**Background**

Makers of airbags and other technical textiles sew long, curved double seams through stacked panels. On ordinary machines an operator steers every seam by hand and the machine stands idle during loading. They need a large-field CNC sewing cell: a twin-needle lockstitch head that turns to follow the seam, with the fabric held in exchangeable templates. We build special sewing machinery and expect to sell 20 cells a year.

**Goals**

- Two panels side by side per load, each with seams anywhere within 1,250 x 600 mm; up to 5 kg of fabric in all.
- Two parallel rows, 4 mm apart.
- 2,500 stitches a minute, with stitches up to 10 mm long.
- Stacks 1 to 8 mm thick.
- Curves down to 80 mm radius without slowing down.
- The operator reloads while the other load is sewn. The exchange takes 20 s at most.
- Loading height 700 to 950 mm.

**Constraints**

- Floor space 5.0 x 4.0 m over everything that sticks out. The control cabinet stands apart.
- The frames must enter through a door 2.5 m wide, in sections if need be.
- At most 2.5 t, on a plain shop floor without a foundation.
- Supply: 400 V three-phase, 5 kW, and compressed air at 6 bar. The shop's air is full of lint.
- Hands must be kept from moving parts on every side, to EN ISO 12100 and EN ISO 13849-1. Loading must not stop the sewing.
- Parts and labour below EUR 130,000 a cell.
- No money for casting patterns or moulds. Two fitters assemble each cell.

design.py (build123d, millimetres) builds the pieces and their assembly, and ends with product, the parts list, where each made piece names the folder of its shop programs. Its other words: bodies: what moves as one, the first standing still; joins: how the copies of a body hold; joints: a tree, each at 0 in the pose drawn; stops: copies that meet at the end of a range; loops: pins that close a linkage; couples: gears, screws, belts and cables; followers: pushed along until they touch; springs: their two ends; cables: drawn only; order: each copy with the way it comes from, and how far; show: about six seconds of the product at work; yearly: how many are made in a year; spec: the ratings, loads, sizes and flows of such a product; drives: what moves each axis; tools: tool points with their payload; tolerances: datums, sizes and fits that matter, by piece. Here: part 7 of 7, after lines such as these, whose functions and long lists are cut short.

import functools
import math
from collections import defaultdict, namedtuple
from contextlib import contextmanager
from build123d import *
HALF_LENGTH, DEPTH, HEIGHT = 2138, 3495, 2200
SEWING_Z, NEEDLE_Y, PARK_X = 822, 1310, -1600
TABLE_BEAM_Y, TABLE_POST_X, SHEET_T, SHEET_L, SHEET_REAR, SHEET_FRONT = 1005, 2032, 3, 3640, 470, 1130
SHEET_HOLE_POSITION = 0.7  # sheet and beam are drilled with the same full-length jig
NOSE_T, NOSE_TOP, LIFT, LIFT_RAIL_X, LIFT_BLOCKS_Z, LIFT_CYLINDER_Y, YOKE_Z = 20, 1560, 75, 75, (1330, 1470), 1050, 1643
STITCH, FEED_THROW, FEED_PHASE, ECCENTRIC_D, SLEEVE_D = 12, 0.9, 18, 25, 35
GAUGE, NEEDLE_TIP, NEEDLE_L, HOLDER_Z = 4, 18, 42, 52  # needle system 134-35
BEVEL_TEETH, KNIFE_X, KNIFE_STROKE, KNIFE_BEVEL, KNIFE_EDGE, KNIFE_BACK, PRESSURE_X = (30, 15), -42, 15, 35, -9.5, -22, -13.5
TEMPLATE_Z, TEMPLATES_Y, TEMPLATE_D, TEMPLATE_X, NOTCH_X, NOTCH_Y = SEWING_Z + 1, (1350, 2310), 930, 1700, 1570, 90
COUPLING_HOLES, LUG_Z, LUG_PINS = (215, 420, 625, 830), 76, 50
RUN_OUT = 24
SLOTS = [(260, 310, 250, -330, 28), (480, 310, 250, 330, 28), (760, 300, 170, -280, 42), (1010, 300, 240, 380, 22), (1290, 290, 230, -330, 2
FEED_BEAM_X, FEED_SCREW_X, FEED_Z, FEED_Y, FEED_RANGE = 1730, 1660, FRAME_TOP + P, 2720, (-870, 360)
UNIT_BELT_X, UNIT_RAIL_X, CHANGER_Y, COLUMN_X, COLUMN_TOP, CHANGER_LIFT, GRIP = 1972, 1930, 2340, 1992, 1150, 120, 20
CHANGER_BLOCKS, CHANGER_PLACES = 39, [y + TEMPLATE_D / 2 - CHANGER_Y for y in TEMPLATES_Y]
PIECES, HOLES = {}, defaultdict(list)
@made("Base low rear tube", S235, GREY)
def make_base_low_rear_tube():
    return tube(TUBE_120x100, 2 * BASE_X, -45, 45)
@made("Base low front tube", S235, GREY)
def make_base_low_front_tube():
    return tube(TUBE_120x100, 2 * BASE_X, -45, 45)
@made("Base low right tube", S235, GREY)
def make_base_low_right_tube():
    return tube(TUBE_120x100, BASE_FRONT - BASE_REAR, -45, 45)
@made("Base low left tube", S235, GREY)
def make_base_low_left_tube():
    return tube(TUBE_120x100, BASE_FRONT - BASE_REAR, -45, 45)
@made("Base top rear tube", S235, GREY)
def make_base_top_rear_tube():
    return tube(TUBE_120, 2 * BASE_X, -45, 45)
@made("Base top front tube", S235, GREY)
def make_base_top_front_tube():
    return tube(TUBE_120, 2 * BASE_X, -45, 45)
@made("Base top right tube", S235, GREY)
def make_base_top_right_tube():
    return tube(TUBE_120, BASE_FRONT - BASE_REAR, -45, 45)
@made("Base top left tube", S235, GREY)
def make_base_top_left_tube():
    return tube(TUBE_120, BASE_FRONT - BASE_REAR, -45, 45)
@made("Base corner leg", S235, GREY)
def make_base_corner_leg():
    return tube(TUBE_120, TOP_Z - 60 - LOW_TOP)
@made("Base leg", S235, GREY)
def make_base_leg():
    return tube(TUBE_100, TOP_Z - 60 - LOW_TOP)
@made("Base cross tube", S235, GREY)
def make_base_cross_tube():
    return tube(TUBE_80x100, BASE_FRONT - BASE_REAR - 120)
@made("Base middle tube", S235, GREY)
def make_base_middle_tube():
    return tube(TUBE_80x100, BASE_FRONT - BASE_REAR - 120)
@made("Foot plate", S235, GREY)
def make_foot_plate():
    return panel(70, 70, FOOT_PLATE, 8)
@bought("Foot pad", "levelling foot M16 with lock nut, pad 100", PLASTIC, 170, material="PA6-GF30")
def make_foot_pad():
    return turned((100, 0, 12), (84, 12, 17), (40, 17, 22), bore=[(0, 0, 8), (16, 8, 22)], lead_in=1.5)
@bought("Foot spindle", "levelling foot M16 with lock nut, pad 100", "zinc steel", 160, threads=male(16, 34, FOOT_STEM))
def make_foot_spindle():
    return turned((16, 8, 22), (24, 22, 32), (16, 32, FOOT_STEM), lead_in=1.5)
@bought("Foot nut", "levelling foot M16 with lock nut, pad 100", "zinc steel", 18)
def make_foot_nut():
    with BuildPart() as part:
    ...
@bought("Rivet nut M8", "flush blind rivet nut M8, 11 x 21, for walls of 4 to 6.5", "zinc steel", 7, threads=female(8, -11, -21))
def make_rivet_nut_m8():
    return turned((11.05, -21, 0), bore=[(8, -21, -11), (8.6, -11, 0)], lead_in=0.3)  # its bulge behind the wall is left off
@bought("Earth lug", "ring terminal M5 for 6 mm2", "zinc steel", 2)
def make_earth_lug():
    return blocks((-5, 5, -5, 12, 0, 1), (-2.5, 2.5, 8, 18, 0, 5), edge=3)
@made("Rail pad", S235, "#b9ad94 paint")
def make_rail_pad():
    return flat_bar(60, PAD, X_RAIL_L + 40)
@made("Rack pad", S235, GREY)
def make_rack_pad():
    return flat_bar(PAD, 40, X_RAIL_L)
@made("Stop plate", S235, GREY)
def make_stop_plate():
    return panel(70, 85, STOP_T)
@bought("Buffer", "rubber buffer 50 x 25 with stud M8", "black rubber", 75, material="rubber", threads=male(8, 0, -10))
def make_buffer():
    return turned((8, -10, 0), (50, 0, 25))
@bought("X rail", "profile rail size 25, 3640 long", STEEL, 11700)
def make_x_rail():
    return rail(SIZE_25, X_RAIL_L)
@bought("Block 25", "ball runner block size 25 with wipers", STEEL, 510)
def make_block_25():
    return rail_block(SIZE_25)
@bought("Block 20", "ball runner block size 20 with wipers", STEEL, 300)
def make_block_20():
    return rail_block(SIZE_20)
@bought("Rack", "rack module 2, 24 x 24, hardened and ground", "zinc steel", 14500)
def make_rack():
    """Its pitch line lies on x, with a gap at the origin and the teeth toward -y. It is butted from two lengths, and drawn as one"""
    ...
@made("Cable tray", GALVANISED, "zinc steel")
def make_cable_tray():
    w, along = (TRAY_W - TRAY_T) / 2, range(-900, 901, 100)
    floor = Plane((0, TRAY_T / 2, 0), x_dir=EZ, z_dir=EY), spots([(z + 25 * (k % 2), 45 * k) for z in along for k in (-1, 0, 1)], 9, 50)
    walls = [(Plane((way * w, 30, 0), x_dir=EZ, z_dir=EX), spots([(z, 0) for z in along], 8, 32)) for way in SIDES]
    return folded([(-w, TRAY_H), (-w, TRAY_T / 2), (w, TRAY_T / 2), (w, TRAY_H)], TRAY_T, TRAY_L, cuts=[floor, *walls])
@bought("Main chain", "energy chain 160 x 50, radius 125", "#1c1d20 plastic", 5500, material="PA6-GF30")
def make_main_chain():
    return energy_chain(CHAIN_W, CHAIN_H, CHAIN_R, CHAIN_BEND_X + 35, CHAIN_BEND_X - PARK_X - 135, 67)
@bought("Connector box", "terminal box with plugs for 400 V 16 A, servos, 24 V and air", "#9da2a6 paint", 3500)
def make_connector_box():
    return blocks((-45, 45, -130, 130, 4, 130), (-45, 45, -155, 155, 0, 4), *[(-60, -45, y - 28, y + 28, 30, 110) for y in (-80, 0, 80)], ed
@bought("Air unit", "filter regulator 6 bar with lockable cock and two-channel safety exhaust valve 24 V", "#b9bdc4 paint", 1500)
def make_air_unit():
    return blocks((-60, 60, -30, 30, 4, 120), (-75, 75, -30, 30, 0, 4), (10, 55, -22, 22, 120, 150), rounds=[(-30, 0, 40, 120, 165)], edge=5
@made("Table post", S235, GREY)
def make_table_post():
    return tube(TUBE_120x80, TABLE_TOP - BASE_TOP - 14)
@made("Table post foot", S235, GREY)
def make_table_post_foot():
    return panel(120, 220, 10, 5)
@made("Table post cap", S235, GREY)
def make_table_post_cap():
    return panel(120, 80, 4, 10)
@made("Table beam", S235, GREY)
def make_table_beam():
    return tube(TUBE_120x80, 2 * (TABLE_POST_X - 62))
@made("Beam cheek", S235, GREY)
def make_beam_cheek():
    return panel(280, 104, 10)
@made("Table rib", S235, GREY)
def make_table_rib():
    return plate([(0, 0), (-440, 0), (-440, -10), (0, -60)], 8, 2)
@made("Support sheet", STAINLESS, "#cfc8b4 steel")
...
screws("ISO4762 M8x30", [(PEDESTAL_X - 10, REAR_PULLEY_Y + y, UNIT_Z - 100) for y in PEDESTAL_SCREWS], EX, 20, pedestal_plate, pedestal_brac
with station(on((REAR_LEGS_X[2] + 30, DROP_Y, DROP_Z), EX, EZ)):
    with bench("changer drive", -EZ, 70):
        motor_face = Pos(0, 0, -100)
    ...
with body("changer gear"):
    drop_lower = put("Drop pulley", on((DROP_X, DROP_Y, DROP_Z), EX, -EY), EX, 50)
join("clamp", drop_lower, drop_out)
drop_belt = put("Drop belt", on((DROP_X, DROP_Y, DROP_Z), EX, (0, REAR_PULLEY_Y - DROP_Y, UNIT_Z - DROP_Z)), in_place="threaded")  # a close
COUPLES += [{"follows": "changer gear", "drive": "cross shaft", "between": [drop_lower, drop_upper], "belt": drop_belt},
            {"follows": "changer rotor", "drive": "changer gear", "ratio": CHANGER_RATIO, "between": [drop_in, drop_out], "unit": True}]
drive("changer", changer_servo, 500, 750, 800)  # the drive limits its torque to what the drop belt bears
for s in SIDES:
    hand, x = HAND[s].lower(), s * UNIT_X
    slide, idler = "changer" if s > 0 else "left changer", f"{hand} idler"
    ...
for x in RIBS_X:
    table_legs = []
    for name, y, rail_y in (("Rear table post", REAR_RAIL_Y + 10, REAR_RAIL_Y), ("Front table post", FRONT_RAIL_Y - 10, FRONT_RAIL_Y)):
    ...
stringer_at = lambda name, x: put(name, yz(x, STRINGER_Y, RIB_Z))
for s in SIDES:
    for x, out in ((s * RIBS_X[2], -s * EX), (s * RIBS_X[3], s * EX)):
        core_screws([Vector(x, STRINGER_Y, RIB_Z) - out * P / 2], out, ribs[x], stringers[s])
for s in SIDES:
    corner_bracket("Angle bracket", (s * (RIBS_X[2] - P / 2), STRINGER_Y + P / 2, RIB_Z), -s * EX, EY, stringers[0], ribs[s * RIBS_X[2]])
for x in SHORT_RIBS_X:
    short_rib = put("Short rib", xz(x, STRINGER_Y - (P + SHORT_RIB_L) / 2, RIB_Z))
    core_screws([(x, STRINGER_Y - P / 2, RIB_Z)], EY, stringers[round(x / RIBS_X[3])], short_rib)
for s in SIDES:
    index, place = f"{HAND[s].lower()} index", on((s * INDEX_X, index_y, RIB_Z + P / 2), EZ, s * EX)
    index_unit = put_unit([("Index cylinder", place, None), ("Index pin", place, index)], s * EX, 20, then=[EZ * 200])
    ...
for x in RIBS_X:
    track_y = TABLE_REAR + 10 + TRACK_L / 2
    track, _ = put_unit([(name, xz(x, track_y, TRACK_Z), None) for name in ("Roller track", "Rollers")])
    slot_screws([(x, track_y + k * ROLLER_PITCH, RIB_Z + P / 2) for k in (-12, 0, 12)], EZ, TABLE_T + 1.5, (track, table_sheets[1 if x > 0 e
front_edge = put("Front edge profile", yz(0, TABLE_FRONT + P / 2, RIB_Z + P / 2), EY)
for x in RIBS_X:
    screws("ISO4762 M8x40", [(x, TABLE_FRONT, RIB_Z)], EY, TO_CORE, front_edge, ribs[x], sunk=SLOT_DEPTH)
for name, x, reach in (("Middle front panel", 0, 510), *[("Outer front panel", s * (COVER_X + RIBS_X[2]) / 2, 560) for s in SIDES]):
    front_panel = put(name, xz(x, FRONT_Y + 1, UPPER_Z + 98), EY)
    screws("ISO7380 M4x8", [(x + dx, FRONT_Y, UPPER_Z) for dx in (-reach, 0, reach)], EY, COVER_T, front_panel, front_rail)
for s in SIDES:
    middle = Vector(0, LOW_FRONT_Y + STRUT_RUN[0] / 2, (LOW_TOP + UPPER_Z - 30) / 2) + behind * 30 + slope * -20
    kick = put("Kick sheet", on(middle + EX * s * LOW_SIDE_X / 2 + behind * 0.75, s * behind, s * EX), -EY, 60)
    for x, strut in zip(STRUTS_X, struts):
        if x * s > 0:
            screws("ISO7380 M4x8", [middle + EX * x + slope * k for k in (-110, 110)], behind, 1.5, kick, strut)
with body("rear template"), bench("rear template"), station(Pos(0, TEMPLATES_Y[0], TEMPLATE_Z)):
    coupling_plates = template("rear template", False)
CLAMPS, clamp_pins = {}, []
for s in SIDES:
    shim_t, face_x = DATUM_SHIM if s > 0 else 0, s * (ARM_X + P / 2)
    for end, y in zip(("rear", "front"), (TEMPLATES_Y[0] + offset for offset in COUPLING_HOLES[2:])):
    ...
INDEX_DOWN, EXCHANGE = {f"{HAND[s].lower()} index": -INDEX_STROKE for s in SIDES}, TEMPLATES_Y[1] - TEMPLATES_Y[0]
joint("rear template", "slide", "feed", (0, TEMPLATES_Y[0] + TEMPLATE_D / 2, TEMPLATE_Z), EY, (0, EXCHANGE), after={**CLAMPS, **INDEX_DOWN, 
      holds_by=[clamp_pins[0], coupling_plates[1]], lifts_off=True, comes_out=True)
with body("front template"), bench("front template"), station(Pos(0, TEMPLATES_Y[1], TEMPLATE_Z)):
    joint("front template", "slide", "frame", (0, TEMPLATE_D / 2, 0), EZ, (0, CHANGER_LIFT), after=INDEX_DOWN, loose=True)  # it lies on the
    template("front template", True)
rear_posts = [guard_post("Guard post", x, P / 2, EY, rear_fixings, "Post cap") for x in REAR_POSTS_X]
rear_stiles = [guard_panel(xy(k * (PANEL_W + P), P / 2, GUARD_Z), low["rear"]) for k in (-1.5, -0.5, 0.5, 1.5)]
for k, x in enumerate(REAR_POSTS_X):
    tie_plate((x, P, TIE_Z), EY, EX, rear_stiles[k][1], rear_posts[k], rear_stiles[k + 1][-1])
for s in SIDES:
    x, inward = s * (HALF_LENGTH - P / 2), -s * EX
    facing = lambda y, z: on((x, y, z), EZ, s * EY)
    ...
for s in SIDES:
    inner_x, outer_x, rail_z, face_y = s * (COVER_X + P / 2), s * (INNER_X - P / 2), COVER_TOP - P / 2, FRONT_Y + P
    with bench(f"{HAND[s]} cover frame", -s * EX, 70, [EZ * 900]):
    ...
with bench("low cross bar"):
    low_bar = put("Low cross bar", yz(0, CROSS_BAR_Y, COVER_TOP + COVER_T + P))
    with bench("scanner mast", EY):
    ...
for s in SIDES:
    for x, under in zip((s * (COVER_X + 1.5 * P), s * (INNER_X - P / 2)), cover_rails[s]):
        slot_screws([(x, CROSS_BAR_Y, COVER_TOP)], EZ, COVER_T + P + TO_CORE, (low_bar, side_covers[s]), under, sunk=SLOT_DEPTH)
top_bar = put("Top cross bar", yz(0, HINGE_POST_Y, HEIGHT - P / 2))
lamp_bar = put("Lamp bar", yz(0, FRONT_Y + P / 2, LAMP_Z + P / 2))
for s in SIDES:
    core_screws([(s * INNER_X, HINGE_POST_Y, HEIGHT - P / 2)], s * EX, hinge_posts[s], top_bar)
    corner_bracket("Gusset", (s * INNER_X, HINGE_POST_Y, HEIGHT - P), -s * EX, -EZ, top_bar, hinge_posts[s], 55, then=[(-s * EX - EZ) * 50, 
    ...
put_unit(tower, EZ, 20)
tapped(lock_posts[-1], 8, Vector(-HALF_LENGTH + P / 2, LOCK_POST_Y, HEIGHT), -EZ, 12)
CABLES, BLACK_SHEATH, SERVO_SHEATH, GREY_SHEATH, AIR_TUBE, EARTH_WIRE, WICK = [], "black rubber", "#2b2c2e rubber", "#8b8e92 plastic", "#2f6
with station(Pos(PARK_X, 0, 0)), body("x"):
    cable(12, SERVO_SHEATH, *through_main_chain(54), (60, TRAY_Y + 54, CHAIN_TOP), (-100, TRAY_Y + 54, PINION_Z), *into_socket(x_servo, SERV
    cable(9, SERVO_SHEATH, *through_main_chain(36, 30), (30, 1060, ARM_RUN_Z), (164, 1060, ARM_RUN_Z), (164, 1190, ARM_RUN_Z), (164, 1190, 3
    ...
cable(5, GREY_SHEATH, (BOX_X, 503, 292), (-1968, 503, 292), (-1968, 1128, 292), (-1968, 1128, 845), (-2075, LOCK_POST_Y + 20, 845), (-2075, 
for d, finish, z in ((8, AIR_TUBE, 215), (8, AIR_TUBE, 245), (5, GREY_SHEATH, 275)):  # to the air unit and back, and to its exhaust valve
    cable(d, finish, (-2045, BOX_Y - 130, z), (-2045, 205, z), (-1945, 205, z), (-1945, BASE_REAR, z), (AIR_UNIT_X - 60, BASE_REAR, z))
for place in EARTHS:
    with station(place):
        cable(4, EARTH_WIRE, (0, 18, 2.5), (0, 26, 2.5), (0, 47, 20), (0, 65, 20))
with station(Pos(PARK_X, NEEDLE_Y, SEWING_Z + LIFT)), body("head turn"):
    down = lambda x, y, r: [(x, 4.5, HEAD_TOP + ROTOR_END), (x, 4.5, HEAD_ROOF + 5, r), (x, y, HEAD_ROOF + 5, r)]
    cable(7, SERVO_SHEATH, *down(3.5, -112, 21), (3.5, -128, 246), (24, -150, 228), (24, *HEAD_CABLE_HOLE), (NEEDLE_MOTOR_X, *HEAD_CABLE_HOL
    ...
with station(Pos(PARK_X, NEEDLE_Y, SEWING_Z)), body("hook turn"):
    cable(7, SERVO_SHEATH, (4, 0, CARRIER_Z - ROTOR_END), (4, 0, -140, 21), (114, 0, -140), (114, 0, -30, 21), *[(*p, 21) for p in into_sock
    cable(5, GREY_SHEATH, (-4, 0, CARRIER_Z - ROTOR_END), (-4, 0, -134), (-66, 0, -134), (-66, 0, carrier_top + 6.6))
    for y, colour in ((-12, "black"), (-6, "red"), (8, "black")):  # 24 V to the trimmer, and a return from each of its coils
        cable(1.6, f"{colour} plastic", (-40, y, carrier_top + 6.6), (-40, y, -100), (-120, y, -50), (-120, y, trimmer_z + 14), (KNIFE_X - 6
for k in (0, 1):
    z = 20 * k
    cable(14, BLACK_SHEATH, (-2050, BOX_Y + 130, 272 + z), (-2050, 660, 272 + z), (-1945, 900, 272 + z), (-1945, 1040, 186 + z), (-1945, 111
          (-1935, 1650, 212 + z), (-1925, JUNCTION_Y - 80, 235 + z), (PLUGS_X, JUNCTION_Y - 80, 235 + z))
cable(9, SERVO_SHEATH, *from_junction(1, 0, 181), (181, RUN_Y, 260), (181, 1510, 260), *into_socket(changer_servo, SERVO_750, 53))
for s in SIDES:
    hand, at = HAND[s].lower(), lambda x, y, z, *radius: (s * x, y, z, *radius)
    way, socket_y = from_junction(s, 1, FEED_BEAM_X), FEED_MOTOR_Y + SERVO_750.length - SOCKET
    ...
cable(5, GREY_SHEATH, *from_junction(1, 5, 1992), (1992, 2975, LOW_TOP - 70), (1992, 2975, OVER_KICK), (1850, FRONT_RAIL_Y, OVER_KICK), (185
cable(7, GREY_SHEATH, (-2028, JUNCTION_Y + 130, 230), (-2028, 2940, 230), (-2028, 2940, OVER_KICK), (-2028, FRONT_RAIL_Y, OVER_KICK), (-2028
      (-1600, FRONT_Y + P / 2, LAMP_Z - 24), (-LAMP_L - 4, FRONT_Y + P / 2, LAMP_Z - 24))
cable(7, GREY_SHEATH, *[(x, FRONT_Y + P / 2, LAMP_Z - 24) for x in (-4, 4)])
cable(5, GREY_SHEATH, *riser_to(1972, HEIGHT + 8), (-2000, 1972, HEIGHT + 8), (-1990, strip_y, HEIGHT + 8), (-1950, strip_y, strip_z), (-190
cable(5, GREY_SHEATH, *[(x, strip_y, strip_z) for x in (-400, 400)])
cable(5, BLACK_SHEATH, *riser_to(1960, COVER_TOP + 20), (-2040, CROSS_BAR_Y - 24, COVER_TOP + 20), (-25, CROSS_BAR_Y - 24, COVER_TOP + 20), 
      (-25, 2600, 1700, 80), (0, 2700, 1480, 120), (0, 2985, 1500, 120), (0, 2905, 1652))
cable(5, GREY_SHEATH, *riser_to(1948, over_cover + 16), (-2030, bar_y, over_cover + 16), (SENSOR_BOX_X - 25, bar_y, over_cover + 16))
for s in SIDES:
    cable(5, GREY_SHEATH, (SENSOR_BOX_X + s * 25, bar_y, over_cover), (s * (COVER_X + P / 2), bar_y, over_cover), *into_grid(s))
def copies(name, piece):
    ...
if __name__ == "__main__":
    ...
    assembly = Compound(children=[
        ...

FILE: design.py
        *copies("Scanner arm", make_scanner_arm()),  # Scanner arm
        *copies("Scanner", make_scanner()),  # Scanner
        *copies("Sensor box", make_sensor_box()),  # Sensor box
        *copies("Top cross bar", make_top_cross_bar()),  # Top cross bar
        *copies("Lamp bar", make_lamp_bar()),  # Lamp bar
        *copies("Gusset", make_gusset()),  # Gusset
        *copies("Luminaire", make_luminaire()),  # Luminaire
        *copies("Lamp tube", make_lamp_tube()),  # Lamp tube
        *copies("Strip lamp", make_strip_lamp()),  # Strip lamp
        *copies("Tower stem", make_tower_stem()),  # Tower stem
        *copies("Green lamp", make_green_lamp()),  # Green lamp
        *copies("Amber lamp", make_amber_lamp()),  # Amber lamp
        *copies("Red lamp", make_red_lamp()),  # Red lamp
        *copies("Blue lamp", make_blue_lamp()),  # Blue lamp
    ])


SEAM_X, SLOT_START, *_ = SLOTS[1]
FEED_TO_SEAM, STITCHES = NEEDLE_Y - TEMPLATES_Y[0] - SLOT_START - RUN_OUT, 10
PUSH, SECOND_HOLD, THIRD_HOLD = FEED_RANGE[1], COUPLING_HOLES[3] - COUPLING_HOLES[1], COUPLING_HOLES[3] - COUPLING_HOLES[0]
SHOW = [{"move": {"x": -SEAM_X - PARK_X}, "seconds": 1},
        {"move": {"feed": FEED_TO_SEAM, "head turn": 90, "hook turn": 90}, "seconds": 0.8},
        {"move": {"head lift": -LIFT}, "seconds": 0.5},
        {"move": {"feed": FEED_TO_SEAM - STITCH * STITCHES, "needle drive": 360 * STITCHES, "hook drive": 360 * STITCHES}, "seconds": 2, "steady": True},
        {"move": {"head lift": 0, "trimmer": KNIFE_STROKE}, "seconds": 0.5},
        {"move": {"feed": 0, "head turn": 0, "hook turn": 0, "trimmer": 0, "changer": CHANGER_PLACES[1]}, "seconds": 1},
        {"move": {"right lift": -CHANGER_LIFT, "left lift": -CHANGER_LIFT, "x": 0}, "seconds": 1.2},
        {"move": {"right gripper": GRIP, "left gripper": GRIP, **INDEX_DOWN}, "seconds": 0.2},
        {"move": {"right lift": 0, "left lift": 0, "front template": CHANGER_LIFT}, "seconds": 1.2},
        {"move": {"feed": PUSH}, "seconds": 0.7},
        {"move": CLAMPS, "seconds": 0.15},
        {"move": {"feed": PUSH - SECOND_HOLD, "rear template": SECOND_HOLD}, "seconds": 0.8},
        {"move": {name: 0 for name in CLAMPS}, "seconds": 0.15},
        {"move": {"feed": PUSH}, "seconds": 0.8},
        {"move": CLAMPS, "seconds": 0.15},
        {"move": {"feed": PUSH + SECOND_HOLD - THIRD_HOLD, "rear template": THIRD_HOLD}, "seconds": 0.4},
        {"move": {name: 0 for name in CLAMPS if "front" in name}, "seconds": 0.15},
        {"move": {"feed": EXCHANGE - THIRD_HOLD}, "seconds": 0.4},
        {"move": {name: 0 for name in INDEX_DOWN}, "seconds": 0.15}]

product = {
    "name": "Large-field CNC sewing cell with rotating head and template changer",
    "yearly": 20,

    "pieces": PIECES,
    "bodies": dict(BODIES),
    "joins": JOINS,
    "joints": JOINTS,
    "stops": STOPS,
    "couples": COUPLES,
    "loops": LOOPS,
    "followers": FOLLOWERS,
    "springs": SPRINGS,
    "drives": DRIVES,
    # Supply, from the cabinet (left out) to the terminal boxes:
    #   400 V 3-phase, through the isolator, a 16 A breaker and the mains contactor to eight servo drives with safe stop (SS1, STO) and a braking resistor;
    #     each servo has one hybrid cable for power and absolute encoder:
    #     X (2 kW, 16 A peak, 1.5 mm2), head turn and hook turn (750 W, 5 A peak, 1 mm2) through the main chain;
    #     needle (750 W) and hook (400 W) through the main chain, four 10 A tracks of the slip rings and the spindles; both feeds and the changer (750 W) through the trunks.
    #   24 V DC, 10 A, in branches that each have an electronic breaker:
    #     2 A each for the three valve terminals, the pin clamps and index pins, the sensors, the safety devices, the strip lamps, and scanner and signal tower;
    #     4 A through the two other 10 A tracks of each slip ring, on 0.75 mm2, to a solenoid board, which switches the two tensioners or the trimmer.
    #   Safety controller, 24 V, two channels, with two zones:
    #     Loading zone: the light curtain stops the changer (ramp of 0.14 s at its torque limit, then STO), drops its valves, and keeps the feed from its forward strokes; the sewing goes on.
    #     Whole cell: the stop button, both door switches and the inner light grid brake all servos on a ramp, needle and hook in step, then STO, and drop all valves.
    #     The doors stay locked until the axes stand.
    #   230 V, 1 A, on a 6 A breaker: both luminaires.
    #   Earth: a lug each on the base, the changer frame and the C-frame, and a core in each servo and lamp cable.
    #   Air, 6 bar: through the air unit, then a valve terminal to the lift cylinder, one on each column to the guided and pin cylinders, and to the pin clamps and index pins.
    #     Without current each 5/3 valve springs to its closed centre and the pilot check valves shut, so a stroke ends where it is and the load stays held.
    #     The stop button and the doors also vent the supply at the air unit. The 24 V leads of the valves on the changer frame run in one sleeve with their air
    "cables": CABLES,
    "order": ORDER,
    # These pairs are screwed up first, then reamed together for their two dowels
    "tolerances": {"together": [["Hook back plate", "Lower nose plate"], ["Hook back plate", "Spindle shelf"], ["Lift slide", "Spindle shelf"], ["Head top plate", "Head front wall"]],
                   **{name: {"features": [{"at": numbers(Vector(h.at) + Vector(h.way) * 0.9 * SHEET_T), "position": SHEET_HOLE_POSITION} for h in HOLES[name] if h.kind == kind]}
                      for name, kind in (("Support sheet", "clearance"), ("Table beam", "thread"))}},
    "tools": [{"on": "Needle-1", "at": [PARK_X, NEEDLE_Y, SEWING_Z + LIFT + NEEDLE_TIP], "payload_kg": 0.1},
              {"on": "Template floor-1", "at": [0, TEMPLATES_Y[0] + TEMPLATE_D / 2, TEMPLATE_Z], "payload_kg": 5}],
    "show": SHOW,
    "spec": {"grams": 2090000, "size": [2 * HALF_LENGTH, DEPTH, None], "volts": 400, "watts": 5000},
}
